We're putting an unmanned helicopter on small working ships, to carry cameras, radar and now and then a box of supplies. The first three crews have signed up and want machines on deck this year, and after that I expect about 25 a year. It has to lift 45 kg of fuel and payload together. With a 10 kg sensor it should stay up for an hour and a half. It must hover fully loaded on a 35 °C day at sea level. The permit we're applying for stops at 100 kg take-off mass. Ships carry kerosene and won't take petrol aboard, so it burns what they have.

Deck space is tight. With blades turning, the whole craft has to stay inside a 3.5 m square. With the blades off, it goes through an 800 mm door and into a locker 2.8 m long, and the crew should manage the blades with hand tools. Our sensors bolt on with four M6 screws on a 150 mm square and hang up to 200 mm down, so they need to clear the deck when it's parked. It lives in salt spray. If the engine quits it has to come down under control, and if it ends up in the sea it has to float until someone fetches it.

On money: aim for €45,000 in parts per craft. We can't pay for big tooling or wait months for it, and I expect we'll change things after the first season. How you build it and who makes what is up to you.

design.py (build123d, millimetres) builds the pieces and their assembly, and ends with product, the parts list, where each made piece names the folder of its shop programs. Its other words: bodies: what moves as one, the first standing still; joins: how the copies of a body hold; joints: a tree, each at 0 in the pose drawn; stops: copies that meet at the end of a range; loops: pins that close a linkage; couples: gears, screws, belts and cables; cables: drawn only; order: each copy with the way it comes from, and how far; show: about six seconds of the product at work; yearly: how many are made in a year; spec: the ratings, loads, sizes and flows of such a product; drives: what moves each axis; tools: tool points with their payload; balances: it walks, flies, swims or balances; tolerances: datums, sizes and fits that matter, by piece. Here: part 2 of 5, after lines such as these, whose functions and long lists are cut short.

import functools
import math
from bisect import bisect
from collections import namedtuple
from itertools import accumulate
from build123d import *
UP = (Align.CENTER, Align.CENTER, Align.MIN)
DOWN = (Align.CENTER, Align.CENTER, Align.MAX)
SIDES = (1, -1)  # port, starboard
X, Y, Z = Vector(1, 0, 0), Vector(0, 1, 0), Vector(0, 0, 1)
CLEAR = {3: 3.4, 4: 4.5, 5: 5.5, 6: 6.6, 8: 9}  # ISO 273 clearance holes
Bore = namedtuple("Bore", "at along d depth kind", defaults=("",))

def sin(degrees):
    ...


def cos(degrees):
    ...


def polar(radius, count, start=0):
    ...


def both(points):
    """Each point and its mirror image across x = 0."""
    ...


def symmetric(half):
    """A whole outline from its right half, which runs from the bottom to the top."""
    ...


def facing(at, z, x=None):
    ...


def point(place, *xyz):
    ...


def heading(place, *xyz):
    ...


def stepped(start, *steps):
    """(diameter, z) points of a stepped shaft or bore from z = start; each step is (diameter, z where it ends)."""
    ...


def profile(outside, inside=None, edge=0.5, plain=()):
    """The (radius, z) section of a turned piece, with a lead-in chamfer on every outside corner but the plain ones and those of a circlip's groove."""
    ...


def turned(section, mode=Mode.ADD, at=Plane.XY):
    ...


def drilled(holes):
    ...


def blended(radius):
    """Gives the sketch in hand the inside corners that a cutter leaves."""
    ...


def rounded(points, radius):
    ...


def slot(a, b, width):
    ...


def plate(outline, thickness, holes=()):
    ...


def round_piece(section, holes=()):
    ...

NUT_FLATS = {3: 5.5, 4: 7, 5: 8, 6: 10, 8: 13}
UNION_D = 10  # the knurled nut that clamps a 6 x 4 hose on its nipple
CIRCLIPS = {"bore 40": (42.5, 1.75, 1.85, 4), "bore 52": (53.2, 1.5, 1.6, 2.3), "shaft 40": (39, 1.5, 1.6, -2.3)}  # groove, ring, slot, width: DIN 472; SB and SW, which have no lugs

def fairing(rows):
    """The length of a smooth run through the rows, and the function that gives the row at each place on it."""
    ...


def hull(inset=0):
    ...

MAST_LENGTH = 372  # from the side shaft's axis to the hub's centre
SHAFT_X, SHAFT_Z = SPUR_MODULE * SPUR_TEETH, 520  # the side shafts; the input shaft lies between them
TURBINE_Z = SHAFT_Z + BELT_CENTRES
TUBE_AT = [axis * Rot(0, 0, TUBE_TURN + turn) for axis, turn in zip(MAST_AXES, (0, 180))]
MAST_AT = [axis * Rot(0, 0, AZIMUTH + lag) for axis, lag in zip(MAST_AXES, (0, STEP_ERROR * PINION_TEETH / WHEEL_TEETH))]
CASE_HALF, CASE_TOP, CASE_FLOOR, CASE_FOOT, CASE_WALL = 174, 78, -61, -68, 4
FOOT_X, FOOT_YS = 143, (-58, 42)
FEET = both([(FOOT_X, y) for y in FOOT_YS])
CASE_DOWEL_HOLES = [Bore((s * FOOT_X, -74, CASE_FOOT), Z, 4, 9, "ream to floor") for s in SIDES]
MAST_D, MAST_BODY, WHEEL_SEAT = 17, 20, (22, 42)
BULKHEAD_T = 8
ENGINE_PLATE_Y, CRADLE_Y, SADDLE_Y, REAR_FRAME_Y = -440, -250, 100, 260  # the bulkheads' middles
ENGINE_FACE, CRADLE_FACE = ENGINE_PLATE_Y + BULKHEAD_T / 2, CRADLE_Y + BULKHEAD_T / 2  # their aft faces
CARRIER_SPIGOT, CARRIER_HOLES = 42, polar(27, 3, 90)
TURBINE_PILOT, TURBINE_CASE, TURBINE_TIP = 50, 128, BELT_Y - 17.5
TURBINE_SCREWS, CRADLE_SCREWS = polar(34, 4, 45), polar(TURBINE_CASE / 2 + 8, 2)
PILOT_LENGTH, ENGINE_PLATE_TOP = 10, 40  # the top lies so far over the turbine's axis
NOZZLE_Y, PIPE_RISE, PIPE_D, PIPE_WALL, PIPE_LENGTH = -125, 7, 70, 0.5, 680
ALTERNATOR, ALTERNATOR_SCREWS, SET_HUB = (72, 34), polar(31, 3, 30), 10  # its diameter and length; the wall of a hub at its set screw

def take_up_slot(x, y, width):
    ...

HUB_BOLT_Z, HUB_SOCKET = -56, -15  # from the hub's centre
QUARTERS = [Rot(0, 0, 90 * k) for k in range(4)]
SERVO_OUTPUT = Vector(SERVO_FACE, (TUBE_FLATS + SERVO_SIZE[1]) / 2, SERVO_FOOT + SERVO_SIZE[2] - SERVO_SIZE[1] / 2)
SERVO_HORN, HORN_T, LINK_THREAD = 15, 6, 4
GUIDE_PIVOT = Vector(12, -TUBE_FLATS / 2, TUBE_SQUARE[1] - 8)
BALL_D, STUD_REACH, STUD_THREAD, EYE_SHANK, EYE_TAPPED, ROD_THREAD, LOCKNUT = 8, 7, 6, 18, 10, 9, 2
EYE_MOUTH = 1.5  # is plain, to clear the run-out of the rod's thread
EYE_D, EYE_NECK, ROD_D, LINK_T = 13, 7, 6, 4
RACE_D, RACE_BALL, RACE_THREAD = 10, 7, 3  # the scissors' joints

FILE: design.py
def make_ball_stud(d, ball):
    """The ball's centre is the origin, and the stud points to -z."""
    with BuildPart() as stud:
        Sphere(ball / 2)
        Cylinder(d / 2 + 0.2, STUD_REACH, align=DOWN)
        Cylinder(d / 2, STUD_REACH + STUD_THREAD, align=DOWN)
        with BuildSketch(Plane.XY.offset(-STUD_REACH)):
            RegularPolygon(NUT_FLATS[d] / 2, 6, major_radius=False)
        extrude(amount=2)
    return stud.part


def make_link_eye():
    """Its shank points to +x."""
    with BuildPart() as eye:
        Cylinder(EYE_D / 2, LINK_T)
        with Locations(facing((EYE_SHANK, 0, 0), -X)):
            Cylinder(EYE_NECK / 2, EYE_SHANK - EYE_D / 2 + 1.2, align=UP)
        Sphere(BALL_D / 2 + 0.03, mode=Mode.SUBTRACT)
        drilled([Bore((EYE_SHANK, 0, 0), -X, LINK_THREAD, EYE_TAPPED), Bore((EYE_SHANK, 0, 0), -X, LINK_THREAD + 0.2, EYE_MOUTH)])
    return eye.part


def make_ball_race():
    with BuildPart() as race:
        Cylinder(RACE_D / 2, LINK_T)
        Sphere(RACE_BALL / 2 + 0.03, mode=Mode.SUBTRACT)
    return race.part


def rod_profile(length):
    """Between balls so far apart, the first at z = 0. One eye seats on the shoulder; the other sets the length and takes a locknut."""
    return profile(stepped(EYE_SHANK - ROD_THREAD, (LINK_THREAD, EYE_SHANK), (ROD_D, length - EYE_SHANK - 5), (LINK_THREAD, length - EYE_SHANK + ROD_THREAD)), edge=0.4)


Link = namedtuple("Link", "rod nut eyes studs balls")


def link(frame, a, b, outward):
    """The places of a ball link's parts from the ball a to the ball b, whose studs both face outward."""
    run = (b - a).normalized()
    flat = outward - run * outward.dot(run)
    return Link(frame * facing(a, run), frame * facing(b - run * EYE_SHANK, -run), [frame * facing(a, flat, run), frame * facing(b, flat, -run)],
                [frame * facing(p, outward) for p in (a, b)], [point(frame, *p) for p in (a, b)])


# ---------------------------------------------------------------- swashplates
SWASH_Z = MAST_LENGTH - 90
SWASH_BALL, SWASH_RACE, SWASH_BEARING = (25, 14), (30, 10), (40, 52, 7)  # ball and race of a GE17C; 61808
SWASH_BEARING_Z, FIXED_RING_Z, FIXED_RING_T, TURNING_RING_T = -20, -16, 14, 10
LINK_RADIUS, ARM_W, RING_CORNER, TURNING_BLANK = 38, 10, 4.2, 90
PUSHROD_FOOT = SERVO_OUTPUT + Vector(1 + HORN_T + STUD_REACH, -SERVO_HORN, 0)
PUSHROD_HEAD = Vector(43, PUSHROD_FOOT.Y, SWASH_Z + FIXED_RING_Z)
HUB_FLATS, SCISSOR_T, SCISSOR_GAP = 30, 4.8, 0.1
SHOULDER_LENGTH = SCISSOR_T + 2 * SCISSOR_GAP
SCISSOR_OUT = SHOULDER_LENGTH + SCISSOR_T / 2  # from the flat that carries a scissor to its ball
DRIVER_BALL = Vector(36, HUB_FLATS / 2 + SCISSOR_OUT, 0)
GUIDE_BALL = Vector(40, GUIDE_PIVOT.Y - SCISSOR_OUT, FIXED_RING_Z)
DRIVER_ARM, GUIDE_ARM = 32, 44  # each of a scissor's two links
ARM_ENDS, LINK_ENDS = (6.5, 4.5), (4.5, 6.7)  # their radii
PIVOT_BUSH, ELBOW_BUSH = (6, 8, 4), (4, 5.5, 4)  # ISO 3547
TURNING_RING_TAPS = [*[Bore((0, s * (LINK_RADIUS - STUD_REACH), 0), Y * -s, LINK_THREAD, STUD_THREAD + 1.5, "tap") for s in SIDES], Bore(DRIVER_BALL - Y * STUD_REACH, -Y, RACE_THREAD, ARM_W, "tap through")]
FIXED_RING_TAPS = [*[Bore(point(q, PUSHROD_HEAD.X - STUD_REACH, PUSHROD_HEAD.Y, FIXED_RING_Z), heading(q, -1, 0, 0), LINK_THREAD, STUD_THREAD + 1.5, "tap") for q in QUARTERS],
                   Bore(GUIDE_BALL + Y * STUD_REACH, Y, RACE_THREAD, ARM_W, "tap through")]
SWASH_BEARING_TOP = SWASH_BEARING_Z + SWASH_BEARING[2]
TURNING_RING = profile(
    stepped(SWASH_BEARING_Z - 4, (SWASH_BEARING[0], SWASH_BEARING_Z - CIRCLIPS["shaft 40"][2]), (CIRCLIPS["shaft 40"][0], SWASH_BEARING_Z),
            (SWASH_BEARING[0], SWASH_BEARING_TOP), (43, -TURNING_RING_T / 2), (TURNING_BLANK, TURNING_RING_T / 2)),
    stepped(SWASH_BEARING_Z - 4, (30, -10), (27, -SWASH_RACE[1] / 2), (SWASH_RACE[0] + 0.03, TURNING_RING_T / 2)), 0.3)  # the race is bonded in


def make_swash_ball():
    with BuildPart() as ball:
        Sphere(SWASH_BALL[0] / 2)
        Cylinder(*SWASH_BALL, mode=Mode.INTERSECT)
        Cylinder(MAST_D / 2 + 0.025, SWASH_BALL[0], mode=Mode.SUBTRACT)
    return ball.part


def make_swash_race():
    with BuildPart() as race:
        turned(profile(stepped(-SWASH_RACE[1] / 2, (SWASH_RACE[0], SWASH_RACE[1] / 2))))
        Sphere(SWASH_BALL[0] / 2 + 0.03, mode=Mode.SUBTRACT)
    return race.part


@functools.cache
def turning_ring_outline():
    with BuildSketch() as outline:
        Circle(23)
        Rectangle(ARM_W, 2 * (LINK_RADIUS - STUD_REACH))
        with Locations((0, DRIVER_BALL.Y - STUD_REACH)):
            Rectangle(DRIVER_BALL.X + 5, ARM_W, align=(Align.MIN, Align.MAX))
        blended(RING_CORNER)
    return outline.sketch


def make_turning_ring():
    with BuildPart() as ring:
        turned(TURNING_RING)
        extrude(turning_ring_outline(), 30, both=True, mode=Mode.INTERSECT)
        drilled(TURNING_RING_TAPS)
    return ring.part


FIXED_RING_TOP = FIXED_RING_Z + FIXED_RING_T / 2
FIXED_RING_BORES = [Bore((0, 0, FIXED_RING_TOP), -Z, 49, FIXED_RING_T), Bore((0, 0, FIXED_RING_TOP), -Z, SWASH_BEARING[1], FIXED_RING_TOP - SWASH_BEARING_Z, "seat")]


def fixed_ring_outline():
    with BuildSketch() as outline:
        Circle(30.5)
        with Locations(*[q * Pos(0, PUSHROD_HEAD.Y) for q in QUARTERS]):
            Rectangle(PUSHROD_HEAD.X - STUD_REACH, ARM_W, align=(Align.MIN, Align.CENTER))
        with Locations((0, GUIDE_BALL.Y + STUD_REACH)):
            Rectangle(GUIDE_BALL.X + 5, ARM_W, align=(Align.MIN, Align.MIN))
        blended(RING_CORNER)
    return outline.sketch


def make_fixed_ring():
    groove, _, width, _ = CIRCLIPS["bore 52"]
    with BuildPart() as ring:
        extrude(Plane.XY.offset(FIXED_RING_Z) * fixed_ring_outline(), FIXED_RING_T / 2, both=True)
        drilled([*FIXED_RING_BORES, *FIXED_RING_TAPS])
        with Locations((0, 0, SWASH_BEARING_TOP)):
            Cylinder(groove / 2, width, align=UP, mode=Mode.SUBTRACT)
    return ring.part


def make_scissor_bush(bore, outside, length):
    start = (SCISSOR_T - length) / 2
    return round_piece(profile(stepped(start, (outside + 0.03, start + length)), stepped(start, (bore + 0.01, start + length)), 0.2))


def scissor_arm_holes(length):
    return [Bore((0, 0, SCISSOR_T), -Z, PIVOT_BUSH[1], SCISSOR_T, "ream"), Bore((length, 0, SCISSOR_T), -Z, 3, SCISSOR_T, "tap through")]


def scissor_link_holes(length):
    return [Bore((0, 0, SCISSOR_T), -Z, ELBOW_BUSH[1], SCISSOR_T, "ream"), Bore((length, 0, SCISSOR_T), -Z, RACE_D - 0.03, SCISSOR_T, "ream")]


def scissor_outline(length, first, second):
    slant = math.asin((first - second) / length)
    a, b = Vector(first * math.sin(slant), first * math.cos(slant)), Vector(length + second * math.sin(slant), second * math.cos(slant))
    with BuildSketch() as outline:
        with BuildLine():
            Line(b, a)
            ThreePointArc(a, (-first, 0), (a.X, -a.Y))
            Line((a.X, -a.Y), (b.X, -b.Y))
            ThreePointArc((b.X, -b.Y), (length + second, 0), b)
        make_face()
    return outline.sketch


def make_driver_arm():
    return plate(scissor_outline(DRIVER_ARM, *ARM_ENDS), SCISSOR_T, scissor_arm_holes(DRIVER_ARM))


def make_driver_link():
    return plate(scissor_outline(DRIVER_ARM, *LINK_ENDS), SCISSOR_T, scissor_link_holes(DRIVER_ARM))


def make_guide_arm():
    return plate(scissor_outline(GUIDE_ARM, *ARM_ENDS), SCISSOR_T, scissor_arm_holes(GUIDE_ARM))


def make_guide_link():
    return plate(scissor_outline(GUIDE_ARM, *LINK_ENDS), SCISSOR_T, scissor_link_holes(GUIDE_ARM))


Scissor = namedtuple("Scissor", "arm link pivot_screw elbow_screw ball")


def scissor(frame, pivot, ball, outward, length):
    """The places of a scissor's parts, from its pivot on a flat that faces outward to its ball; the elbow points away from the mast."""
    span = ball - outward * SCISSOR_OUT - pivot
    bow = span.cross(outward).normalized()
    elbow = pivot + span / 2 + bow * math.copysign(math.sqrt(length ** 2 - span.length ** 2 / 4), bow.X)
    layer = outward * SHOULDER_LENGTH
    return Scissor(frame * facing(pivot + outward * SCISSOR_GAP, outward, elbow - pivot), frame * facing(elbow + layer, outward, pivot + span - elbow),
                   frame * facing(pivot + layer, outward), frame * facing(elbow + layer * 2 - outward * SCISSOR_GAP, outward), frame * facing(ball, outward))


# ---------------------------------------------------------------- rotor heads
# Each blade passes close over the other head, so the heads are flat on top: the pitch horns lie under the grips, and the blade bolts have low heads.
TEETER, PITCH, FEATHER, LAG = 4, 6, 16, 4  # the teeter stops; the blades' pitch with the grips level, and how far these turn; the lag, each way
HUB_HALF, HUB_HEIGHT, HUB_FOOT, DAMPER = 23, 32, -64, (15, 25, 7)
GRIP_BEARING, THRUST_BEARING = (15, 28, 7), (15, 28, 9)  # 6902, 51102; a blade pulls with 5.6 kN
SPINDLE_D, TEETER_BUSH = GRIP_BEARING[0], (6, 8, 8)
GRIP_START, GRIP_BORE, GRIP_NECK, GRIP_D, GRIP_END, BLADE_BOLT = 26, 22, 36, 40, 149, 135
OUTER_BEARING_X, THRUST_SEAT, FORK_START, FORK_GAP, FORK_FLATS = 76, 2, 108, 29, 37
THRUST_X = OUTER_BEARING_X + GRIP_BEARING[2] + THRUST_SEAT
THRUST_END = THRUST_X + THRUST_BEARING[2]
HORN_FLAT, HORN_SCREWS, PITCH_HORN_T = 16, (40, 66), 8
HORN_DROP = HORN_FLAT + PITCH_HORN_T / 2
ROOT_T, ROOT_PLATE_T, DRAG_WASHER_T = 20, 4, 0.5
HUB_D, HUB_NECK = 50, (-47, 25, -41)  # the neck's foot, diameter and where it starts to widen
HUB = profile([*stepped(HUB_FOOT, (35, HUB_NECK[0]), HUB_NECK[1:]), (HUB_FLATS, -HUB_HEIGHT / 2), *stepped(-HUB_HEIGHT / 2, (HUB_D, HUB_HEIGHT / 2 - 4)), (HUB_D - 8, HUB_HEIGHT / 2)],
              stepped(HUB_FOOT, (MAST_D, HUB_SOCKET), (MAST_D - 0.5, HUB_SOCKET + 1), (0, HUB_HEIGHT / 2)))
HUB_STOP = round(2 * (SPINDLE_D / 2 / cos(TEETER) + (HUB_HALF - DAMPER[2]) * sin(TEETER) / cos(TEETER)), 1)  # the bore whose rim stops the spindle
HUB_FLAT_HOLES = [Bore((0, HUB_FLATS / 2, 0), -Y, TEETER_BUSH[1], HUB_FLATS, "ream"), Bore((0, HUB_FLATS / 2, HUB_BOLT_Z), -Y, 6, HUB_FLATS, "ream")]
HUB_END_HOLES = [Bore((HUB_HALF, 0, 0), -X, HUB_STOP, 2 * HUB_HALF, "ream"), *[Bore((s * HUB_HALF, 0, 0), X * -s, DAMPER[1], DAMPER[2]) for s in SIDES]]
SPINDLE_HALF = THRUST_END  # its bolts seat on its ends
SPINDLE = profile(stepped(-SPINDLE_HALF, (SPINDLE_D, SPINDLE_HALF)))
SPINDLE_TAPS = [Bore((0, 0, s * SPINDLE_HALF), Z * -s, 8, 20, "tap") for s in SIDES]
SPINDLE_PIN_HOLE = Bore((0, SPINDLE_D / 2, 0), -Y, TEETER_BUSH[0] - 0.02, SPINDLE_D, "ream")
GRIP_SEAT = GRIP_BEARING[1] - 0.01  # M7
GRIP = profile([(GRIP_NECK, GRIP_START), (GRIP_NECK, 75), (GRIP_D, 90), (GRIP_D, GRIP_END - 6), (GRIP_D - 5, GRIP_END)],
               [*stepped(GRIP_START, (GRIP_SEAT, GRIP_START + GRIP_BEARING[2]), (GRIP_BORE, OUTER_BEARING_X), (GRIP_SEAT, THRUST_X - THRUST_SEAT)), *stepped(THRUST_X, (FORK_GAP - 0.5, GRIP_END))],
               0.3, [(GRIP_BORE, OUTER_BEARING_X)])
# In the grip's own coordinates the span is z, and x runs down the blade bolt.
GRIP_HORN_TAPS = [Bore((HORN_FLAT, 0, z), -X, 4, HORN_FLAT - GRIP_BORE / 2 + 1, "tap through") for z in HORN_SCREWS]
GRIP_BOLT_HOLE = Bore((FORK_FLATS / 2, 0, BLADE_BOLT), -X, 8.1, FORK_FLATS)
HORN_SEAT = (GRIP_START - 1, HORN_SCREWS[1] + 7)
HORN_TIP = (24, LINK_RADIUS - STUD_REACH)  # its inner and outer face
HORN_HOLES = [Bore((x, 0, PITCH_HORN_T / 2), -Z, CLEAR[4], PITCH_HORN_T) for x in HORN_SCREWS]
HORN_TAP = Bore((0, HORN_TIP[1], 0), -Y, LINK_THREAD, HORN_TIP[1] - HORN_TIP[0], "tap through")


def make_hub():
    with BuildPart() as hub:
        turned(HUB)
        Box(2 * HUB_HALF, HUB_FLATS, 4 * -HUB_FOOT, mode=Mode.INTERSECT)
        drilled([*HUB_FLAT_HOLES, *HUB_END_HOLES])
    return hub.part


def make_spindle():
    return round_piece(SPINDLE, [*SPINDLE_TAPS, SPINDLE_PIN_HOLE])


def make_blade_grip():
    with BuildPart() as grip:
        turned(GRIP)
        with Locations((0, 0, FORK_START)):
            Box(FORK_GAP, 2 * GRIP_D, GRIP_END, align=UP, mode=Mode.SUBTRACT)
        Box(FORK_FLATS, 2 * GRIP_D, 4 * GRIP_END, mode=Mode.INTERSECT)
        with Locations((HORN_FLAT, 0, HORN_SEAT[0])):
            Box(10, GRIP_D, HORN_SEAT[1] - HORN_SEAT[0], align=(Align.MIN, Align.CENTER, Align.MIN), mode=Mode.SUBTRACT)
        drilled([*GRIP_HORN_TAPS, GRIP_BOLT_HOLE])
    return grip.part


def pitch_horn_outline():
    start, end, (back, face) = GRIP_START + 4, HORN_SEAT[1] - 0.5, HORN_TIP
    with BuildSketch() as outline:
        add(rounded([(-6, face), (-6, back), (start - 12, back), (start, back - 12), (start, -7), (end, -7), (end, 7), (52, 7), (24, face)], 1.5))
        blended(RING_CORNER)
    return outline.sketch


def make_pitch_horn():
    with BuildPart() as horn:
        extrude(pitch_horn_outline(), PITCH_HORN_T / 2, both=True)
        drilled([*HORN_HOLES, HORN_TAP])
    return horn.part


# ---------------------------------------------------------------- blades
ROTOR_RADIUS, NOSE, CHORD = 1410, 20, 80
BLADE_RISE, ROOT_RAMP = 7, 4  # the aerofoil lies so far over the pitch axis, which stands in for precone; the slope up to it from the root
# The sections turn about the trailing edge, which stays straight and clears the other head.
TWIST, PITCH_STATION = -8, 0.75 * ROTOR_RADIUS  # from mast to tip; the radius at which pitch and rise are measured
# radius, leading edge, chord, thickness, how far the section has turned from the root block into the aerofoil
BLADE = ((113, NOSE, 40, 26, 0), (150, NOSE, 46, 26, 0), (185, NOSE, 68, 24, 0.2), (230, NOSE, CHORD, 17, 0.75), (290, NOSE, CHORD, 14, 1), (420, NOSE, CHORD, 13, 1), (700, NOSE, CHORD, 11, 1),
         (1000, NOSE, CHORD, 9.6, 1), (1300, NOSE, CHORD, 9.6, 1), (1360, 19, 79, 9.5, 1), (1395, 12, 72, 8, 1), (ROTOR_RADIUS, 2, 62, 6, 1))
ROOT_HALF, ROOT_CORNER, ROOT_END = 15, 2, 183
ROOT_HEEL = round(FORK_START + (ROOT_HALF - ROOT_CORNER) * sin(LAG), 1)  # its corners meet the fork's floor and end the lag
ROOT_PINS = ((BLADE_BOLT, 12), (168, 10))  # radius and diameter of bush and pin
ROOT_STACK = ROOT_T + 2 * ROOT_PLATE_T
BLADE_HOLES = [Bore((x, 0, ROOT_T / 2), -Z, d + 0.1, ROOT_T) for x, d in ROOT_PINS]
ROOT_PLATE_HOLES = [Bore((x, 0, ROOT_PLATE_T), -Z, d + 0.2, ROOT_PLATE_T) for x, d in ROOT_PINS]
# Ballast in the leading edge brings the centre of gravity to the quarter chord, against flutter
BALLAST_RUN, BALLAST_Y, BALLAST_W, BALLAST_FLOOR = (300, 1335), 11.5, 8, (1.8, 0.7)  # the floor lies so far above the chord line at each end


def chord_height(radius, y):
    """Of the chord line over the pitch axis, y ahead of it."""
    pitch = PITCH + TWIST * (radius - PITCH_STATION) / ROTOR_RADIUS
    return BLADE_RISE + (NOSE - CHORD) * sin(PITCH) + (y - NOSE + CHORD) * sin(pitch)


BALLAST_ENDS = [Vector(x, BALLAST_Y, chord_height(x, BALLAST_Y) + floor) for x, floor in zip(BALLAST_RUN, BALLAST_FLOOR)]


def blade_section(radius, nose, chord, thickness, foil):
    def half(u):
        naca = 5 * (0.2969 * u ** 0.5 - 0.126 * u - 0.3516 * u ** 2 + 0.2843 * u ** 3 - 0.1015 * u ** 4) + 0.04 * u  # with a land on the trailing edge
        block = 0.5 * (1 - abs(1.93 * u - 1) ** 3.5) ** 0.5
        return thickness * (foil * naca + (1 - foil) * block)
    stations = [((1 - cos(15 * abs(k))) / 2, math.copysign(1, k)) for k in range(-12, 13)]
    points = [Vector(radius, nose - chord * u, foil * chord_height(radius, nose - chord * u) + way * half(u)) for u, way in stations]
    return Face(Wire([Edge.make_spline(points, parameters=list(range(25))), Edge.make_line(points[-1], points[0])]))


@functools.cache
def blade_form():
    length, row = fairing(BLADE)
    with BuildPart() as blade:
        loft([blade_section(*row(length * k / 59)) for k in range(60)])
        with Locations((0, 0, -ROOT_T / 2)):
            Box(600, 300, 20, align=DOWN, mode=Mode.SUBTRACT)
        with BuildSketch(Plane.XZ):
            Polygon((0, ROOT_T / 2), (ROOT_END + 7, ROOT_T / 2), (ROOT_END + 7 + 200 * cos(ROOT_RAMP), ROOT_T / 2 + 200 * sin(ROOT_RAMP)), (0, 2 * ROOT_T), align=None)
        extrude(amount=CHORD, both=True, mode=Mode.SUBTRACT)
    return blade.part


def ballast_groove():
    inner, outer = BALLAST_ENDS
    run = outer - inner
    with BuildPart() as groove:
        extrude(Plane(inner, run, run.cross(Y)) * slot((0, 0), (run.length, 0), BALLAST_W), ROOT_T, dir=-Z)
    return groove.part


@functools.cache
def make_port_blade():
    with BuildPart() as blade:
        add(blade_form())
        add(ballast_groove(), mode=Mode.SUBTRACT)
        drilled(BLADE_HOLES)
    return blade.part


@functools.cache
def make_port_ballast():
    """Poured into the groove and sanded flush."""
    with BuildPart() as ballast:
        add(blade_form())
        add(ballast_groove(), mode=Mode.INTERSECT)
    return ballast.part


def turning_back(piece):
    with BuildPart() as twin:
        add(mirror(piece, Plane.XZ, mode=Mode.PRIVATE))
    return twin.part


def make_starboard_blade():
    return turning_back(make_port_blade())


def make_starboard_ballast():
    return turning_back(make_port_ballast())


def root_plate_outline():
    return window(ROOT_HEEL, ROOT_END, -ROOT_HALF, ROOT_HALF, ROOT_CORNER)


def make_root_plate():
    return plate(root_plate_outline(), ROOT_PLATE_T, ROOT_PLATE_HOLES)


# ---------------------------------------------------------------- where the rotors' parts stand
SPAN = facing((0, 0, 0), X, -Z)  # lays a turned piece's z along the blade
HUB_AT = [mast * Pos(0, 0, MAST_LENGTH) for mast in MAST_AT]
ARM_AT = [hub * Rot(0, 0, turn) for hub in HUB_AT for turn in (0, 180)]
HANDS = (1, 1, -1, -1)  # the side of each blade's leading edge: the port rotor turns anticlockwise from above
HORN_AT = [arm * Pos(0, 0, -HORN_DROP) * Rot(90 - 90 * hand, 0, 0) for arm, hand in zip(ARM_AT, HANDS)]
TURNING_AT = [mast * Pos(0, 0, SWASH_Z) for mast in MAST_AT]
FIXED_AT = [tube * Pos(0, 0, SWASH_Z) for tube in TUBE_AT]
SERVO_AT = [tube * quarter for tube in TUBE_AT for quarter in QUARTERS]
PUSHRODS = [link(servo, PUSHROD_FOOT, PUSHROD_HEAD, X) for servo in SERVO_AT]
PITCH_FOOT, PITCH_HEAD = Vector(0, LINK_RADIUS, SWASH_Z - MAST_LENGTH), Vector(0, LINK_RADIUS, -HORN_DROP)
PITCH_LINKS = [link(arm * Rot(0, 0, 90 - 90 * hand), PITCH_FOOT, PITCH_HEAD, Y) for arm, hand in zip(ARM_AT, HANDS)]
DRIVERS = [scissor(hub, Vector(0, HUB_FLATS / 2, HUB_BOLT_Z), DRIVER_BALL + Z * (SWASH_Z - MAST_LENGTH), Y, DRIVER_ARM) for hub in HUB_AT]
GUIDES = [scissor(tube, GUIDE_PIVOT, GUIDE_BALL + Z * SWASH_Z, -Y, GUIDE_ARM) for tube in TUBE_AT]
LINKS = PUSHRODS + PITCH_LINKS
PUSHROD, PITCH_ROD = rod_profile((PUSHROD_HEAD - PUSHROD_FOOT).length), rod_profile((PITCH_HEAD - PITCH_FOOT).length)


def make_pushrod():
    return round_piece(PUSHROD)


def make_pitch_rod():
    return round_piece(PITCH_ROD)


def on_arms(x):
    return [arm * Pos(x, 0, 0) * SPAN for arm in ARM_AT]


# ---------------------------------------------------------------- frame
SHEET, BEND = 2, 3  # thickness and inside radius
TUB_IN, TUB_FLOOR, TUB_TOP, TUB_FLANGE = 120, 304, SHAFT_Z + CASE_FOOT, 154
TUB_OUT = TUB_IN + SHEET
TUB_ENDS, FLOOR_ENDS = (ENGINE_PLATE_Y - 14, REAR_FRAME_Y + 14), (CRADLE_FACE + 2, 232)
TRAY_TOP, FRAME_FOOT = 332, 336
FRAME_SCREW_Z, FRAME_DOWEL_Z = (352, 392, 432), (372, 412)
SIDE_BULKHEADS = (ENGINE_PLATE_Y, CRADLE_Y, REAR_FRAME_Y)
TUB_WINDOWS = [(-422, -300, 358, 426), (-228, -140, 334, 426), (-122, -60, 334, 426), (-20, 96, 334, 426), (140, 240, 344, 426)]  # from, to, bottom, top
SHELL_POST, SHELL_POSTS = 55, [(-282, 424), (-40, 383), (118, 404)]  # their length, and where the skin is screwed on
UPPER_POST, UPPER_POST_ON = 49, (REAR_FRAME_Y, 610)  # its length, and where it holds the rear shell behind a pod
BOW_Y, BOW_Z, CLAMP_X, CLAMP_BOLT = (-115, 200), 258, 75, 19
GEAR_BOLTS = [(x, y + s * CLAMP_BOLT) for y in BOW_Y for x in (CLAMP_X, -CLAMP_X) for s in SIDES]
DOUBLER_T, DOUBLER_SCREW_X = 6, 107  # a doubler on each bow post brings the landing load out to the tub's wall
DOUBLER_SCREWS = both([(DOUBLER_SCREW_X, y + s * CLAMP_BOLT) for y in BOW_Y for s in SIDES])
FLOOR_WINDOWS = [(-36, 36, -220, -20), (-36, 36, 0, 208)]
FLANGE_X = 141
COMB_Y, COMB_SCREWS = -131, (132, 147)
DECK_ENDS, DECK_SCREWS = (SADDLE_Y + 8, REAR_FRAME_Y - 8), both([(FLANGE_X, 118), (FLANGE_X, 242)])
TUB_FLANGE_HOLES = [*[(x, y, CLEAR[6]) for x, y in FEET], *[(s * FLANGE_X, SADDLE_Y, CLEAR[4]) for s in SIDES], *[(x, y, CLEAR[4]) for x, y in DECK_SCREWS + both([(x, COMB_Y) for x in COMB_SCREWS])]]
TUB_SIDE_HOLES = [*[(y, z, CLEAR[4]) for y in SIDE_BULKHEADS for z in FRAME_SCREW_Z], *[(y, z, 5.4) for y, z in SHELL_POSTS]]
TUB_FLOOR_HOLES = [*[(x, y, 6.4) for x, y in GEAR_BOLTS], *[(x, y, 5.4) for x, y in DOUBLER_SCREWS]]
# Dowels keep the long shaft's two bulkheads in line with the gearbox, and stand out to be pulled. In a trial assembly the three are lined up on a mandrel and screwed to the tub;
# each hole is then drilled and reamed from outside through both pieces at once, and the four are marked, anodised with these holes plugged and kept as a set.
TUB_DOWEL_HOLES = [*[Bore((s * TUB_OUT, y, z), X * -s, 4, SHEET, "ream") for y in (ENGINE_PLATE_Y, CRADLE_Y) for z in FRAME_DOWEL_Z for s in SIDES],
                   *[Bore((*h.at[:2], TUB_TOP - SHEET), Z, 4, SHEET, "ream") for h in CASE_DOWEL_HOLES]]
TUB_SIDE = [(FLOOR_ENDS[0], TUB_FLOOR - 1), (FLOOR_ENDS[1], TUB_FLOOR - 1), (FLOOR_ENDS[1], TUB_FLOOR + 14), (TUB_ENDS[1], FRAME_FOOT), (TUB_ENDS[1], TUB_TOP + 1),
            (TUB_ENDS[0], TUB_TOP + 1), (TUB_ENDS[0], FRAME_FOOT + 2), (FLOOR_ENDS[0], TUB_FLOOR + 14)]
BOOM_Z, BOOM_D, BOOM_WALL, BOOM_ENDS = 578, 50, 1.5, (SADDLE_Y - 12, 1385)
CAP_SCREW_X, CAP_HEIGHT = 32, 14
POD_POST, POST_FOOT, POST_SPIGOT = 80, 22, 8  # a bolt through each post draws its wide foot onto a bulkhead's edge; the pod hangs on its spigot
POD_POSTS = [(CRADLE_Y, 503), (REAR_FRAME_Y, 560), (REAR_FRAME_Y, 700)]
PIPE_STAY_Z = TURBINE_Z + (REAR_FRAME_Y + BULKHEAD_T / 2 + 0.75 - NOZZLE_Y) * sin(PIPE_RISE) / cos(PIPE_RISE)
STAY_SCREWS = both([(58, PIPE_STAY_Z)])
TRAY_SCREWS = both([(70, ENGINE_PLATE_Y), (70, CRADLE_Y)])
DIPOLE_Z, DIPOLE_DIP = 348, 8
MID = BULKHEAD_T / 2


def window(x0, x1, y0, y1, radius=10):
    return rounded([(x0, y0), (x1, y0), (x1, y1), (x0, y1)], radius)

def make_tub():
    with BuildPart() as tub:
        with BuildSketch(Plane.XZ) as channel:
            low, high = TUB_FLOOR + SHEET, TUB_TOP - SHEET
            Polygon(*symmetric([(TUB_OUT, TUB_FLOOR), (TUB_OUT, high), (TUB_FLANGE, high), (TUB_FLANGE, TUB_TOP), (TUB_IN, TUB_TOP), (TUB_IN, low)]), align=None)
            for radius, corners in ((BEND, {(TUB_IN, low), (TUB_OUT, high)}), (BEND + SHEET, {(TUB_OUT, TUB_FLOOR), (TUB_IN, TUB_TOP)})):
                fillet([v for v in channel.vertices() if (round(abs(v.X)), round(v.Y)) in corners], radius)
        extrude(amount=500, both=True)
        with BuildSketch(Plane.YZ):
            Polygon(*TUB_SIDE, align=None)
            add([window(*w) for w in TUB_WINDOWS], mode=Mode.SUBTRACT)
        extrude(amount=2 * TUB_FLANGE, both=True, mode=Mode.INTERSECT)
        for w in FLOOR_WINDOWS:
            extrude(window(*w), TUB_FLOOR + 10, dir=Z, mode=Mode.SUBTRACT)
        drilled([*[Bore((x, y, TUB_TOP), -Z, d, SHEET) for x, y, d in TUB_FLANGE_HOLES], *[Bore((x, y, TUB_FLOOR), Z, d, SHEET) for x, y, d in TUB_FLOOR_HOLES],
                 *[Bore((s * TUB_OUT, y, z), X * -s, d, SHEET) for y, z, d in TUB_SIDE_HOLES for s in SIDES], *TUB_DOWEL_HOLES])
    return tub.part


# A bulkhead lies flat in its own coordinates: x across, y up, z forward from its aft face.
def bulkhead_place(y):
    return facing((0, y + MID, 0), -Y, X)


def edge_taps(heights, d=4, depth=10):
    return [Bore((s * TUB_IN, z, MID), X * -s, d, depth, "tap") for z in heights for s in SIDES]


def face_holes(points, d, kind="", depth=BULKHEAD_T):
    return [Bore((x, y, depth), -Z, d, depth, kind) for x, y in points]


def carrier_holes():
    return [*face_holes([(0, SHAFT_Z)], CARRIER_SPIGOT, "seat"), *face_holes([(x, SHAFT_Z + y) for x, y in CARRIER_HOLES], 4, "tap through")]


def post_taps(y):
    return edge_taps([z for at, z in POD_POSTS if at == y], 5, 16)


TRAY_TAPS = [Bore((x, TRAY_TOP, MID), Y, 4, 10, "tap") for x, y in TRAY_SCREWS[:2]]
CAP_TAPS = [Bore((s * CAP_SCREW_X, BOOM_Z - 0.5, MID), -Y, 4, 12, "tap") for s in SIDES]
DRAW_HOLE = Bore((0, TURBINE_Z + ENGINE_PLATE_TOP, MID), -Y, CLEAR[4], ENGINE_PLATE_TOP - TURBINE_PILOT / 2)
DOWEL_HOLES = [Bore((s * TUB_IN, z, MID), X * -s, 4, 10, "ream to floor") for z in FRAME_DOWEL_Z for s in SIDES]
ENGINE_PLATE_HOLES = [*carrier_holes(), *face_holes([(x, SHAFT_Z + y) for x, y in ALTERNATOR_SCREWS], 4, "tap through"), *edge_taps(FRAME_SCREW_Z), *DOWEL_HOLES, *TRAY_TAPS, DRAW_HOLE]
CRADLE_HOLES = [*carrier_holes(), *face_holes([(x, TURBINE_Z + y) for x, y in CRADLE_SCREWS], 5, "tap through"), *edge_taps(FRAME_SCREW_Z), *DOWEL_HOLES, *post_taps(CRADLE_Y), *TRAY_TAPS]
SADDLE_HOLES = [*CAP_TAPS, *[Bore((s * FLANGE_X, TUB_TOP, MID), Y, 4, 10, "tap") for s in SIDES]]
REAR_FRAME_HOLES = [*edge_taps(FRAME_SCREW_Z), *edge_taps(UPPER_POST_ON[1:]), *post_taps(REAR_FRAME_Y), *CAP_TAPS, *face_holes(STAY_SCREWS, 4, "tap through"), *face_holes([(0, DIPOLE_Z)], 6, "tap through")]
CAP_HOLES = [Bore((s * CAP_SCREW_X, CAP_HEIGHT, MID), -Y, CLEAR[4], CAP_HEIGHT) for s in SIDES]


def skeleton(outline, middle=(), pairs=(), circles=()):
    """A bulkhead's outline with its windows on the middle line and in pairs."""
    with BuildSketch() as shape:
        add(rounded(symmetric(outline), 3))
        add([*[rounded(symmetric(w), 8) for w in middle], *[rounded([(s * x, y) for x, y in w], 6) for w in pairs for s in SIDES]], mode=Mode.SUBTRACT)
        for z, d in circles:
            with Locations((0, z)):
                Circle(d / 2, mode=Mode.SUBTRACT)
    return shape.sketch


def engine_plate_outline():
    return skeleton([(TUB_IN, TRAY_TOP), (TUB_IN, 452), (44, TURBINE_Z + 18), (24, TURBINE_Z + ENGINE_PLATE_TOP)], [[(103, 349), (103, 424), (16, 478)], [(30, 560), (22, 604)]],
                    [[(107, 440), (46, 610), (38, 520), (32, 486)]])


def cradle_outline():
    web = skeleton([(TUB_IN, TRAY_TOP), (TUB_IN, 517), (104, 533), (81, TURBINE_Z + 11), (57, TURBINE_Z + 54), (22, TURBINE_Z + 75)],
                   [[(103, 349), (103, 424), (16, 478)], [(34, 555), (34, 572)]], [[(104, 442), (96, 508), (90, 524), (70, 604), (48, 582), (46, 520), (32, 486)]])
    return perforated(web, [], [take_up_slot(0, TURBINE_Z, TURBINE_CASE + 4)])


def saddle_outline():
    return skeleton([(150, TUB_TOP), (150, 472), (40, 556), (40, BOOM_Z - 0.5)], [[(132, 461), (24, 542)]], circles=[(BOOM_Z, BOOM_D)])


def rear_frame_outline():
    with BuildSketch() as shape:
        add(skeleton([(TUB_IN, FRAME_FOOT), (TUB_IN, 715), (96, 715), (50, 708), (50, 686), (100, 680), (100, BOOM_Z - 0.5)], [[(103, 360), (103, 434), (8, 538)]],
                     [[(103, 456), (96, 563), (46, 563), (40, 548), (28, 542)]], [(BOOM_Z, BOOM_D)]))
    return shape.sketch


def cap_outline():
    with BuildSketch() as shape:
        Circle(BOOM_D / 2 + 6)
        Rectangle(2 * CAP_SCREW_X + 12, 2 * CAP_HEIGHT)
        Circle(BOOM_D / 2, mode=Mode.SUBTRACT)
        with Locations((0, 0.5)):
            Rectangle(100, 100, align=(Align.CENTER, Align.MAX), mode=Mode.SUBTRACT)
    return shape.sketch


def turbine_slots():
    return [take_up_slot(x, TURBINE_Z + y, d) for x, y, d in [(0, 0, TURBINE_PILOT + 0.1), *[(*p, CLEAR[5]) for p in TURBINE_SCREWS]]]


def make_engine_plate():
    return plate(perforated(engine_plate_outline(), [], turbine_slots()), BULKHEAD_T, ENGINE_PLATE_HOLES)


def make_cradle():
    return plate(cradle_outline(), BULKHEAD_T, CRADLE_HOLES)


def make_boom_saddle():
    return plate(saddle_outline(), BULKHEAD_T, SADDLE_HOLES)


def make_rear_frame():
    return plate(rear_frame_outline(), BULKHEAD_T, REAR_FRAME_HOLES)


def make_boom_cap():
    return plate(cap_outline(), BULKHEAD_T, CAP_HOLES)


def perforated(outline, holes, cuts=()):
    """A flat blank with its (x, y, d) holes and its windows."""
    with BuildSketch() as shape:
        add(outline)
        for x, y, d in holes:
            with Locations((x, y)):
                Circle(d / 2, mode=Mode.SUBTRACT)
        if cuts:
            add(list(cuts), mode=Mode.SUBTRACT)
    return shape.sketch


BACKING_T = 8


def backing_bar_blank():
    """Under the tub's flange, it brings the rotors' lift from the gearbox's bolts to the bend."""
    half = (FOOT_YS[1] - FOOT_YS[0]) / 2
    return window(TUB_OUT + BEND + 1 - FOOT_X, TUB_FLANGE - FOOT_X, -half - 10, half + 10, 3)


BACKING_HOLES = [Bore((0, y - sum(FOOT_YS) / 2, BACKING_T), -Z, CLEAR[6], BACKING_T) for y in FOOT_YS]


def make_backing_bar():
    return plate(backing_bar_blank(), BACKING_T, BACKING_HOLES)


# Leads and hoses run along the tub in these lanes: x, z, diameter, and the way of the slit that lets each into the comb
LANES = {"pump": (144, 424, 3, 180), "turbine pack": (150, 414, 5, 180), "autopilot": (160, 405, 6, 0), "fuel": (152, 393.5, 5, 270)}
COMB_TAPS = [Bore((x, TUB_TOP - SHEET, MID), -Y, 4, 9, "tap") for x in COMB_SCREWS]


def comb_outline():
    top = TUB_TOP - SHEET
    outline = rounded([(126, top), (126, 435), (137, 433), (137, 410), (144, 386), (158, 386), (168, 399), (168, 425), (175, 433), (175, top + 5), (156, top + 5), (156, top)], 1)
    slits = [slot((x, z), (x + 16 * cos(way), z + 16 * sin(way)), 0.8 * d) for x, z, d, way in LANES.values()]
    return perforated(outline, [(x, z, d + 0.6) for x, z, d, way in LANES.values()], [*slits, slot((161, 434), (172, 444), 9)])


def make_loom_comb():
    return plate(comb_outline(), BULKHEAD_T, COMB_TAPS)


STAY_T = 1.5


def pipe_stay_blank():
    """The pipe slides in it as it warms."""
    outline = rounded(symmetric([(24, -44), (66, -8), (66, 8), (24, 44)]), 8)
    return perforated(outline, [(0, 0, PIPE_D + 2)], [take_up_slot(x, 0, CLEAR[4]) for x, z in STAY_SCREWS])


def make_pipe_stay():
    return plate(pipe_stay_blank(), STAY_T)


# ---------------------------------------------------------------- tank, fuel system and electrics
TANK_HALF, TANK_ENDS, TANK_PAD, TANK_TOP, TANK_WALL, TANK_CORNER = 112, FLOOR_ENDS, 8, 442, 3, 14  # 12.4 l; solid pads under it and beside it keep it off every screw
NECK_X, SIDE_PAD_Y = -77, 131
TANK_FOOT = TUB_FLOOR + SHEET + TANK_PAD
TANK_MIDDLE, NECK_D, NECK_LENGTH, NECK_BORE = (TANK_FOOT + TANK_TOP) / 2, 36, 16, 25
STRAP_X, STRAP_W, STRAP_T = 48, 16, 1.2
PACK = (48, 145, 42)
PACK_X, PACK_Y, PACK_CORNER = (-50, 0, 50), -530, 4
PACK_ENDS = (PACK_Y - PACK[1] / 2, PACK_Y + PACK[1] / 2)
PACK_AT = [Pos(x, PACK_Y, TRAY_TOP) for x in PACK_X]
POWER_BOARD, POWER_BOARD_AT, BOARD_T, BOARD_PILLAR = (92, 150), (52, -345), 1.6, 8
POWER_BOARD_HOLES = [(sx * (POWER_BOARD[0] / 2 - 5), sy * (POWER_BOARD[1] / 2 - 5)) for sx in SIDES for sy in SIDES]
POWER_SOCKETS = {"port pack": (18, -56), "starboard pack": (-18, -56), "alternator": (0, -56), "charger": (-36, -56), "port servos": (22, 57), "starboard servos": (-22, 57),
                 "autopilot": (37, 20), "stop switch": (37, -2), "lamps": (37, -16), "relay": (-37, 20)}
COVER_PILLAR, ROOF_T = 50, 1.2
RELAY, RELAY_AT = (28, 30, 24), (-18, -282)
PILOT_SOCKETS = {"main loom": (35, -25), "turbine": (22, -25), "radio": (-24, -25), "compass": (-36, -25)}
FUEL_UNITS = {"filter": (-16, -362, 24, 56), "pump": (-50, -356, 30, 68), "valve": (-88, -342, 24, 40)}  # x, y, diameter, length
FUEL_FOOT, FUEL_SCREW = 10, 10
DECK_TOP = TUB_TOP + SHEET
BOX, BOX_Y, BOX_WALL, BOX_LID, ISOLATOR = (124, 104, 34), 180, 2.5, 2, 12
BOX_AT = Pos(0, BOX_Y, DECK_TOP + ISOLATOR)
BOX_FEET = [(sx * 48, sy * 40) for sx in SIDES for sy in SIDES]
BOX_CORNERS = [(sx * (BOX[0] / 2 - 4.5), sy * (BOX[1] / 2 - 4.5)) for sx in SIDES for sy in SIDES]
PILOT_BOARD, PILOT_BOARD_HOLES, BOX_BOSS = (104, 62), [(sx * 47, sy * 26) for sx in SIDES for sy in SIDES], 10
BOX_PORTS = [Bore((x, -BOX[1] / 2, 22), Y, 16, BOX_WALL + 0.5) for x in (-30, 30)]
DECK_UNIT, DECK_UNIT_X, DECK_UNIT_SCREW = (56, 90, 26), 103, 30
PILLAR_AT = [Pos(POWER_BOARD_AT[0] + x, POWER_BOARD_AT[1] + y, TRAY_TOP) for x, y in POWER_BOARD_HOLES]
FUEL_SCREWS = [(x, y + s * FUEL_SCREW) for x, y, *size in (*FUEL_UNITS.values(), RELAY_AT) for s in SIDES]
DECK_UNIT_SCREWS = both([(DECK_UNIT_X, BOX_Y + s * DECK_UNIT_SCREW) for s in SIDES])


def tank_body(inset=0):
    with BuildPart() as tank:
        with Locations((0, sum(TANK_ENDS) / 2, TANK_MIDDLE)):
            Box(2 * (TANK_HALF - inset), TANK_ENDS[1] - TANK_ENDS[0] - 2 * inset, TANK_TOP - TANK_FOOT - 2 * inset)
        fillet(tank.edges(), TANK_CORNER - inset)
        with Locations(facing((NECK_X, TANK_ENDS[0] + 10, TANK_MIDDLE), -Y)):
            Cylinder(NECK_D / 2 - inset, NECK_LENGTH + 10 - inset, align=UP)
    return tank.part


TANK_MOUTH = Bore((NECK_X, TANK_ENDS[0] - NECK_LENGTH, TANK_MIDDLE), Y, NECK_BORE, TANK_WALL + 2)


def make_main_tank():
    with BuildPart() as tank:
        add(tank_body())
        add(tank_body(TANK_WALL), mode=Mode.SUBTRACT)
        drilled([TANK_MOUTH])
    return tank.part


BUNG_NIPPLES, BUNG_REACH = polar(9, 4, 45), 16  # the nipples stand so far out and in


def make_tank_bung():
    """Expanding stopper with feed, filling and two transfer nipples."""
    with BuildPart() as bung:
        turned(profile(stepped(-10, (NECK_BORE + 1, 0), (32, 4))))
        with Locations(*BUNG_NIPPLES):
            Cylinder(2.5, 2 * BUNG_REACH)
            with Locations((0, 0, BUNG_REACH)):
                Cylinder(UNION_D / 2, 8, align=DOWN)
        drilled([Bore((x, y, BUNG_REACH), -Z, 3, 2 * BUNG_REACH) for x, y in BUNG_NIPPLES])
    return bung.part


def make_tank_pad():
    return plate(window(-10, 10, -200, 200, 4), TANK_PAD)


def make_side_pad():
    return plate(window(-8, 8, -30, 30, 4), TANK_PAD)


def strap(low, high, corners):
    """Webbing drawn tight round a rectangle with these two corners; corners: its radius below and above."""
    with BuildPart() as band:
        with BuildSketch() as loop:
            for grow, mode in ((STRAP_T, Mode.ADD), (0, Mode.SUBTRACT)):
                with BuildSketch(mode=mode) as edge:
                    with Locations((Vector(low) + Vector(high)) / 2):
                        Rectangle(high[0] - low[0] + 2 * grow, high[1] - low[1] + 2 * grow)
                    for row, radius in zip(edge.vertices().group_by(Axis.Y), corners):
                        fillet([v for v in edge.vertices() if abs(v.Y - row[0].Y) < 0.01], radius + grow)
        extrude(amount=STRAP_W / 2, both=True)
    return band.part


def make_tank_strap():
    return strap((FLOOR_ENDS[0], TUB_FLOOR), (FLOOR_ENDS[1], TANK_TOP), (0.3, TANK_CORNER))


def make_pack_strap():
    return strap((PACK_ENDS[0], TRAY_TOP - SHEET), (PACK_ENDS[1], TRAY_TOP + PACK[2]), (0.3, PACK_CORNER))


TRAY_HALF, TRAY_FLANGE, TRAY_FLANGE_Y = 106, 12, (-540, CRADLE_FACE + 1)  # a flange down each side carries the overhanging packs


def nose_tray_blank(edge=TRAY_HALF):
    """Seen from above; or in the flat, where the flanges reach out to that edge."""
    half, flare, (front, rear) = PACK_X[-1] + PACK[0] / 2, 24, TRAY_FLANGE_Y
    with BuildSketch() as outline:
        Polygon(*symmetric([(half, PACK_ENDS[0]), (half, front - flare), (half + flare, front), (edge, front), (edge, rear)]), align=None)
        fillet(outline.vertices().filter_by(lambda v: abs(v.X) < edge - 1), 6)
    holes = [*[(x, y, CLEAR[4]) for x, y in [*TRAY_SCREWS, *FUEL_SCREWS]], *[(p.position.X, p.position.Y, CLEAR[3]) for p in PILLAR_AT]]
    slots = [window(x - STRAP_W / 2 - 2, x + STRAP_W / 2 + 2, PACK_ENDS[1], PACK_ENDS[1] + 4, 1) for x in PACK_X]
    return perforated(outline.sketch, holes, [window(24, 80, -396, -294), *slots, *[window(x - 15, x + 15, -578, -472) for x in PACK_X]])


def make_nose_tray():
    with BuildPart() as tray:
        with BuildSketch(Plane.XZ) as channel:
            inner, low = TRAY_HALF - SHEET, SHEET - TRAY_FLANGE
            Polygon(*symmetric([(inner, 0), (inner, low), (TRAY_HALF, low), (TRAY_HALF, SHEET)]), align=None)
            for radius, corner in ((BEND, (inner, 0)), (BEND + SHEET, (TRAY_HALF, SHEET))):
                fillet([v for v in channel.vertices() if (round(abs(v.X)), round(v.Y)) == corner], radius)
        extrude(amount=-PACK_ENDS[0], dir=-Y)
        extrude(nose_tray_blank(), TRAY_FLANGE, both=True, mode=Mode.INTERSECT)
    return tray.part


def make_deck():
    holes = [*[(x, y, CLEAR[4]) for x, y in [*DECK_SCREWS, *[(x, BOX_Y + y) for x, y in BOX_FEET]]], *[(x, y, 5.4) for x, y in DECK_UNIT_SCREWS]]
    return plate(perforated(window(-150, 150, *DECK_ENDS, 6), holes, [window(-36, 36, BOX_Y - 50, BOX_Y + 50)]), SHEET)


def make_battery():
    with BuildPart() as pack:
        Box(*PACK, align=UP)
        fillet(pack.edges(), PACK_CORNER)
    return pack.part


def fuel_unit(name):
    """An in-line unit on its tapped foot, with a nipple and its union nut at each end."""
    d, length = FUEL_UNITS[name][2:]
    with BuildPart() as unit:
        Box(d * 0.7, 2 * FUEL_SCREW + 10, FUEL_FOOT + d / 4, align=UP)
        turned(profile(stepped(-length / 2 - 8, (UNION_D, -length / 2), (d, length / 2), (UNION_D, length / 2 + 8)), edge=1), at=Plane((0, 0, FUEL_FOOT + d / 2), X, Y))
        drilled([Bore((0, s * FUEL_SCREW, 0), Z, 4, 8) for s in SIDES])
    return unit.part


def make_turbine_relay():
    with BuildPart() as relay:
        Box(*RELAY, align=UP)
        fillet(relay.edges().filter_by(Axis.Z), 3)
        drilled([Bore((0, s * FUEL_SCREW, 0), Z, 4, 8) for s in SIDES])
    return relay.part


def make_board_cover():
    """A roof with a drip edge against rain from the grille, and a wall down to the tray between the board and the fuel units. Its underside is z = 0."""
    half, length = POWER_BOARD[0] / 2 + 3, POWER_BOARD[1] / 2 + 3
    with BuildPart() as cover:
        extrude(Plane.XY.offset(ROOF_T) * window(-half, half, -length, length, 4), ROOF_T + COVER_PILLAR + BOARD_T + BOARD_PILLAR - 0.6, dir=-Z)
        extrude(window(ROOF_T - half, half - ROOF_T, ROOF_T - length, length - ROOF_T, 4 - ROOF_T), 2 * COVER_PILLAR, dir=-Z, mode=Mode.SUBTRACT)
        with Locations((8, 0, -4)):
            Box(2 * half, 3 * length, 2 * COVER_PILLAR, align=DOWN, mode=Mode.SUBTRACT)
        drilled([Bore((x, y, ROOF_T), -Z, CLEAR[3], ROOF_T) for x, y in POWER_BOARD_HOLES])
    return cover.part


def make_deck_unit():
    """A finned case with its keyed socket at the front."""
    with BuildPart() as unit:
        Box(*DECK_UNIT, align=UP)
        fillet(unit.edges().filter_by(Axis.Z), 4)
        with Locations(*[(x, 0, DECK_UNIT[2]) for x in range(-20, 21, 8)]):
            Box(4, 2 * DECK_UNIT_SCREW - 12, 6, mode=Mode.SUBTRACT)
        with Locations((0, -DECK_UNIT[1] / 2, 14)):
            Box(30, 8, 10)
        drilled([Bore((0, s * DECK_UNIT_SCREW, 0), Z, CLEAR[4], DECK_UNIT[2]) for s in SIDES])
    return unit.part


def make_isolator():
    return round_piece(profile(stepped(0, (14, ISOLATOR), (4, ISOLATOR + 6)), [(4, 0), (4, 7), (0, 7), (0, ISOLATOR + 6)]))


BOX_TAPS = [*[Bore((x, y, BOX[2]), -Z, 3, 8, "tap") for x, y in BOX_CORNERS], *[Bore((x, y, BOX_BOSS), -Z, 3, BOX_BOSS, "tap through") for x, y in PILOT_BOARD_HOLES],
            *[Bore((x, y, BOX_BOSS), -Z, 4, BOX_BOSS, "tap through") for x, y in BOX_FEET]]


def box_outline():
    return window(-BOX[0] / 2, BOX[0] / 2, -BOX[1] / 2, BOX[1] / 2, 4.5)


def box_room(low):
    """The pocket between the lid's bosses; low down, it leaves a ledge in each corner for the board and the feet."""
    with BuildSketch() as room:
        Rectangle(BOX[0] - 2 * BOX_WALL, BOX[1] - 2 * BOX_WALL)
        with Locations(*BOX_CORNERS):
            Circle(4, mode=Mode.SUBTRACT)
        if low:
            with Locations(*[(x + math.copysign(20, x), y + math.copysign(20, y)) for x, y in PILOT_BOARD_HOLES]):
                RectangleRounded(48, 48, 4, mode=Mode.SUBTRACT)
        blended(-5.2)
    return room.sketch


def make_avionics_box():
    with BuildPart() as box:
        extrude(box_outline(), BOX[2], dir=Z)
        extrude(Plane.XY.offset(BOX_BOSS) * box_room(False), BOX[2], mode=Mode.SUBTRACT)
        extrude(Plane.XY.offset(BOX_WALL) * box_room(True), BOX[2], mode=Mode.SUBTRACT)
        drilled([*BOX_TAPS, *BOX_PORTS])
    return box.part


PILOT_LAMP, LIGHT_PIPE_D = (3, 19), 3  # the status lamp on the board


def make_box_lid():
    return plate(perforated(box_outline(), [(*PILOT_LAMP, LIGHT_PIPE_D + 0.1), *[(x, y, CLEAR[3]) for x, y in BOX_CORNERS]]), BOX_LID)


def make_light_pipe():
    return round_piece(profile(stepped(-22, (LIGHT_PIPE_D, 0), (5, 1.5)), edge=0.3))


def make_cable_bush():
    return round_piece(profile(stepped(-BOX_WALL - 1.5, (19, -BOX_WALL), (16, 0), (19, 1.5)), stepped(-BOX_WALL - 1.5, (13, 1.5))))


def board(size, holes):
    return plate(perforated(window(-size[0] / 2, size[0] / 2, -size[1] / 2, size[1] / 2, 3), [(x, y, 3.2) for x, y in holes]), BOARD_T)


def make_power_board():
    return board(POWER_BOARD, POWER_BOARD_HOLES)


def make_autopilot_board():
    return board(PILOT_BOARD, PILOT_BOARD_HOLES)


# ---------------------------------------------------------------- tail
TAIL_CAP_Y, TAIL_BOLT_Y, BOOM_WHIP_Y = BOOM_ENDS[1], 1358, 1215
STAB_HALF, STAB_Y, STAB_T, STAB_BOLTS = 264, (950, 1082), 12, (970, 1010)
STAB_SEAT = BOOM_D / 2 + 2
STAB_Z = BOOM_Z + STAB_SEAT + STAB_T / 2
FIN_T, END_PLATE_T, FIN_ROOT, TAIL_CORNER, TAIL_LAND = 10, 8, 1410, 22, 2
FIN = [(FIN_ROOT, 528), (1447, 516), (1494, 430), (1578, 430), (1608, 631), (1578, 836), (1506, 836), (1470, 728), (1452, 676), (FIN_ROOT, 648)]
END_PLATE_TOP = 750
END_PLATE = [(938, 585), (1000, 464), (1082, 464), (1088, 590), (1090, END_PLATE_TOP), (990, END_PLATE_TOP)]
# Each end plate is bonded to the flange of a shoe, which is bolted over the stabiliser's tip
SHOE_DEPTH, SHOE_WALL, SHOE_ENDS, SHOE_FLANGE = 26, 2.5, (972, 1050), 32
SHOE_BOLTS = [(STAB_HALF - 16, y) for y in (984, 1014)]
SHOE_HALF = STAB_T / 2 + 0.1 + SHOE_WALL
BOOM_SLEEVE = (4.3, 8, 48)  # goes in from above, so that the stabiliser's bolts don't crush the tube
BOOM_HOLES = [*[Bore((0, y, BOOM_D / 2), -Z, BOOM_SLEEVE[1] + 0.1, 4) for y in STAB_BOLTS], *[Bore((0, y, BOOM_D / 2), -Z, CLEAR[4], BOOM_D) for y in (*STAB_BOLTS, TAIL_BOLT_Y)], Bore((0, BOOM_WHIP_Y, BOOM_D / 2), -Z, CLEAR[6], BOOM_D)]
STAB_HOLES = [Bore((x, y, STAB_T / 2), -Z, CLEAR[4], STAB_T) for x, y in both([*SHOE_BOLTS, *[(0, y) for y in STAB_BOLTS]])]
COMPASS_ON, TAIL_LAMP_ON = (1025, 678), (1545, 806)
END_PLATE_HOLES, FIN_HOLES = ([Bore((*on, t / 2), -Z, CLEAR[3], t)] for on, t in ((COMPASS_ON, END_PLATE_T), (TAIL_LAMP_ON, FIN_T)))


def make_boom():
    with BuildPart() as boom:
        with BuildSketch(Plane.XZ.offset(-BOOM_ENDS[0])):
            Circle(BOOM_D / 2)
            Circle(BOOM_D / 2 - BOOM_WALL, mode=Mode.SUBTRACT)
        extrude(amount=BOOM_ENDS[0] - BOOM_ENDS[1])
        drilled(BOOM_HOLES)
    return boom.part


def stabiliser_section():
    (nose, tail), half = STAB_Y, STAB_T / 2
    with BuildSketch() as section:
        with BuildLine():
            ThreePointArc((nose + half, half), (nose, 0), (nose + half, -half))
            Polyline((nose + half, -half), (nose + 72, -half), (tail, -1), (tail, 1), (nose + 72, half), (nose + half, half))
        make_face()
    return section.sketch


def make_stabiliser():
    with BuildPart() as wing:
        extrude(Plane.YZ * stabiliser_section(), STAB_HALF, both=True)
        drilled(STAB_HOLES)
    return wing.part


def make_stabiliser_seat():
    """Its origin lies on the boom's axis."""
    with BuildPart() as seat:
        with BuildSketch(Plane.XY.offset(STAB_SEAT)):
            add(window(-18, 18, STAB_BOLTS[0] - 10, STAB_BOLTS[1] + 10, 3))
        extrude(amount=-12)
        with Locations(facing((0, STAB_BOLTS[0], 0), Y)):
            Cylinder(BOOM_D / 2, 200, mode=Mode.SUBTRACT)
        drilled([Bore((0, y, STAB_SEAT), -Z, CLEAR[4], 12) for y in STAB_BOLTS])
    return seat.part


def tail_plate(corners, thickness, holes=()):
    with BuildPart() as surface:
        extrude(rounded(corners, TAIL_CORNER), thickness / 2, both=True)
        fillet(surface.edges().filter_by(Plane.XY), (thickness - TAIL_LAND) / 2)
        if holes:
            drilled(holes)
    return surface.part


def make_fin():
    return tail_plate(FIN, FIN_T, FIN_HOLES)


def make_end_plate():
    return tail_plate(END_PLATE, END_PLATE_T, END_PLATE_HOLES)


def make_tip_shoe():
    """Its origin lies on the stabiliser's tip."""
    with BuildPart() as shoe:
        extrude(Plane.YZ * window(*SHOE_ENDS, -SHOE_FLANGE, SHOE_FLANGE), SHOE_WALL, dir=X)
        extrude(Plane.YZ * window(*SHOE_ENDS, -SHOE_HALF, SHOE_HALF, 1), SHOE_DEPTH, dir=-X)
        with BuildSketch(*[Plane.XZ.offset(-y) for y in (SHOE_ENDS[0] + 3, SHOE_ENDS[0] + 27, SHOE_ENDS[1] - 20)]):  # gussets
            Polygon((0, 10 - SHOE_FLANGE), (0, SHOE_FLANGE - 10), (-SHOE_DEPTH, SHOE_HALF - 1), (-SHOE_DEPTH, 1 - SHOE_HALF), align=None)
        extrude(amount=1, both=True)
        with BuildSketch(Plane.YZ):
            add(stabiliser_section())
            offset(amount=0.1)
        extrude(amount=-SHOE_DEPTH, mode=Mode.SUBTRACT)
        drilled([Bore((x - STAB_HALF, y, SHOE_HALF), -Z, CLEAR[4], 2 * SHOE_HALF) for x, y in SHOE_BOLTS])
    return shoe.part


def slab(y0, y1, x0=0, x1=400):
    return Pos(x0, y0, 200) * Solid.make_box(x1 - x0, y1 - y0, 700)


def make_tail_cap():
    wall, cheek = 2.5, FIN_T / 2 + 0.05
    with BuildPart() as cap:
        add(hull() & slab(TAIL_CAP_Y + 0.3, 1700))
        add(hull(wall + 0.2) & slab(TAIL_CAP_Y - 12, TAIL_CAP_Y + 1))
        add(hull(wall) & slab(TAIL_CAP_Y + 3, 1700, cheek + wall), mode=Mode.SUBTRACT)
        add(hull(2 * wall) & slab(TAIL_CAP_Y - 20, TAIL_CAP_Y, -1), mode=Mode.SUBTRACT)
        add(slab(FIN_ROOT - 0.3, 1700, -1, cheek), mode=Mode.SUBTRACT)
        mirror(about=Plane.YZ)
        with Locations(facing((0, TAIL_CAP_Y + 1, BOOM_Z), -Y)):
            Cylinder(BOOM_D / 2 - BOOM_WALL - 0.2, 46, align=UP)
        drilled([Bore((0, TAIL_CAP_Y - 45, BOOM_Z), Y, 39, 60), Bore((0, TAIL_BOLT_Y, BOOM_Z + BOOM_D / 2), -Z, CLEAR[4], BOOM_D), Bore((-13, 1520, 640), -Z, 5, 30)])
    return cap.part


# ---------------------------------------------------------------- landing gear
SKID_X, SKID_D, SKID_WALL, BOW_WALL, PAD_T = 320, 25, 2, 3, 10
SKID_Z = PAD_T + SKID_D / 2
SKID_ENDS, SKID_BEND, SKID_UPTURN, SKID_TOE = (-397, 432), 100, 38, 37
BOW_D, BOW_CORNER, BOW_BEND, FOOT_Y = 22, 208, 90, (-350, 345)
LUG_HEIGHT, LUG_T, FORK_LENGTH, FORK_SPIGOT, FORK_CHEEKS = 32, 6, 24, 30, 18
SPLAY = math.degrees(math.atan2(SKID_X - BOW_CORNER, BOW_Z - SKID_Z))
CLAMP_T, CLAMP_HALF, RAIL_DEPTH = 12, 26, 20  # the bolts end flush with their nuts, 6 under the tank
RAIL_CHAMFER = 0.5  # round both faces, for the hands that fit the payload
RAIL_MIDDLE = 14  # its depth between the bows, for 3.5 times the payload's weight
PAYLOAD_Y = [sum(BOW_Y) / 2 + s * CLAMP_X for s in SIDES]  # four M6 on a 150 square
PADS = {"front": (-322, -212, (-291, -243)), "rear": (222, 438, (252, 410))}  # from, to, clamps
PAD_HALF, PAD_SCREW, PAD_CLAMP = 40, 23, (18, 4.5, 7)  # the clamp's width, wall and foot
Leg = namedtuple("Leg", "corner way eye end")


def leg(k, side=1):
    """One leg of the front or the rear bow: the corner of its bend, its way down, the bolt's eye and the tube's end."""
    corner, foot = Vector(side * BOW_CORNER, BOW_Y[k], BOW_Z), Vector(side * SKID_X, FOOT_Y[k], SKID_Z)
    way = (foot - corner).normalized()
    eye = foot - way * (LUG_HEIGHT / math.hypot(way.X, way.Z))
    return Leg(corner, way, eye, eye - way * FORK_LENGTH)


def bent_tube(corners, radius, d, wall):
    with BuildPart() as tube:
        with BuildLine() as path:
            FilletPolyline(*corners, radius=radius)
        with BuildSketch(Plane(origin=corners[0], z_dir=Vector(corners[1]) - Vector(corners[0]))):
            Circle(d / 2)
            Circle(d / 2 - wall, mode=Mode.SUBTRACT)
        sweep(path=path.line)
    return tube.part


def bow_corners(k):
    """In the bow's own plane, from one end to the other."""
    corner, way, eye, end = leg(k)
    drop = math.hypot(end.Y - corner.Y, end.Z - corner.Z)
    return [(-end.X, -drop, 0), (-BOW_CORNER, 0, 0), (BOW_CORNER, 0, 0), (end.X, -drop, 0)]
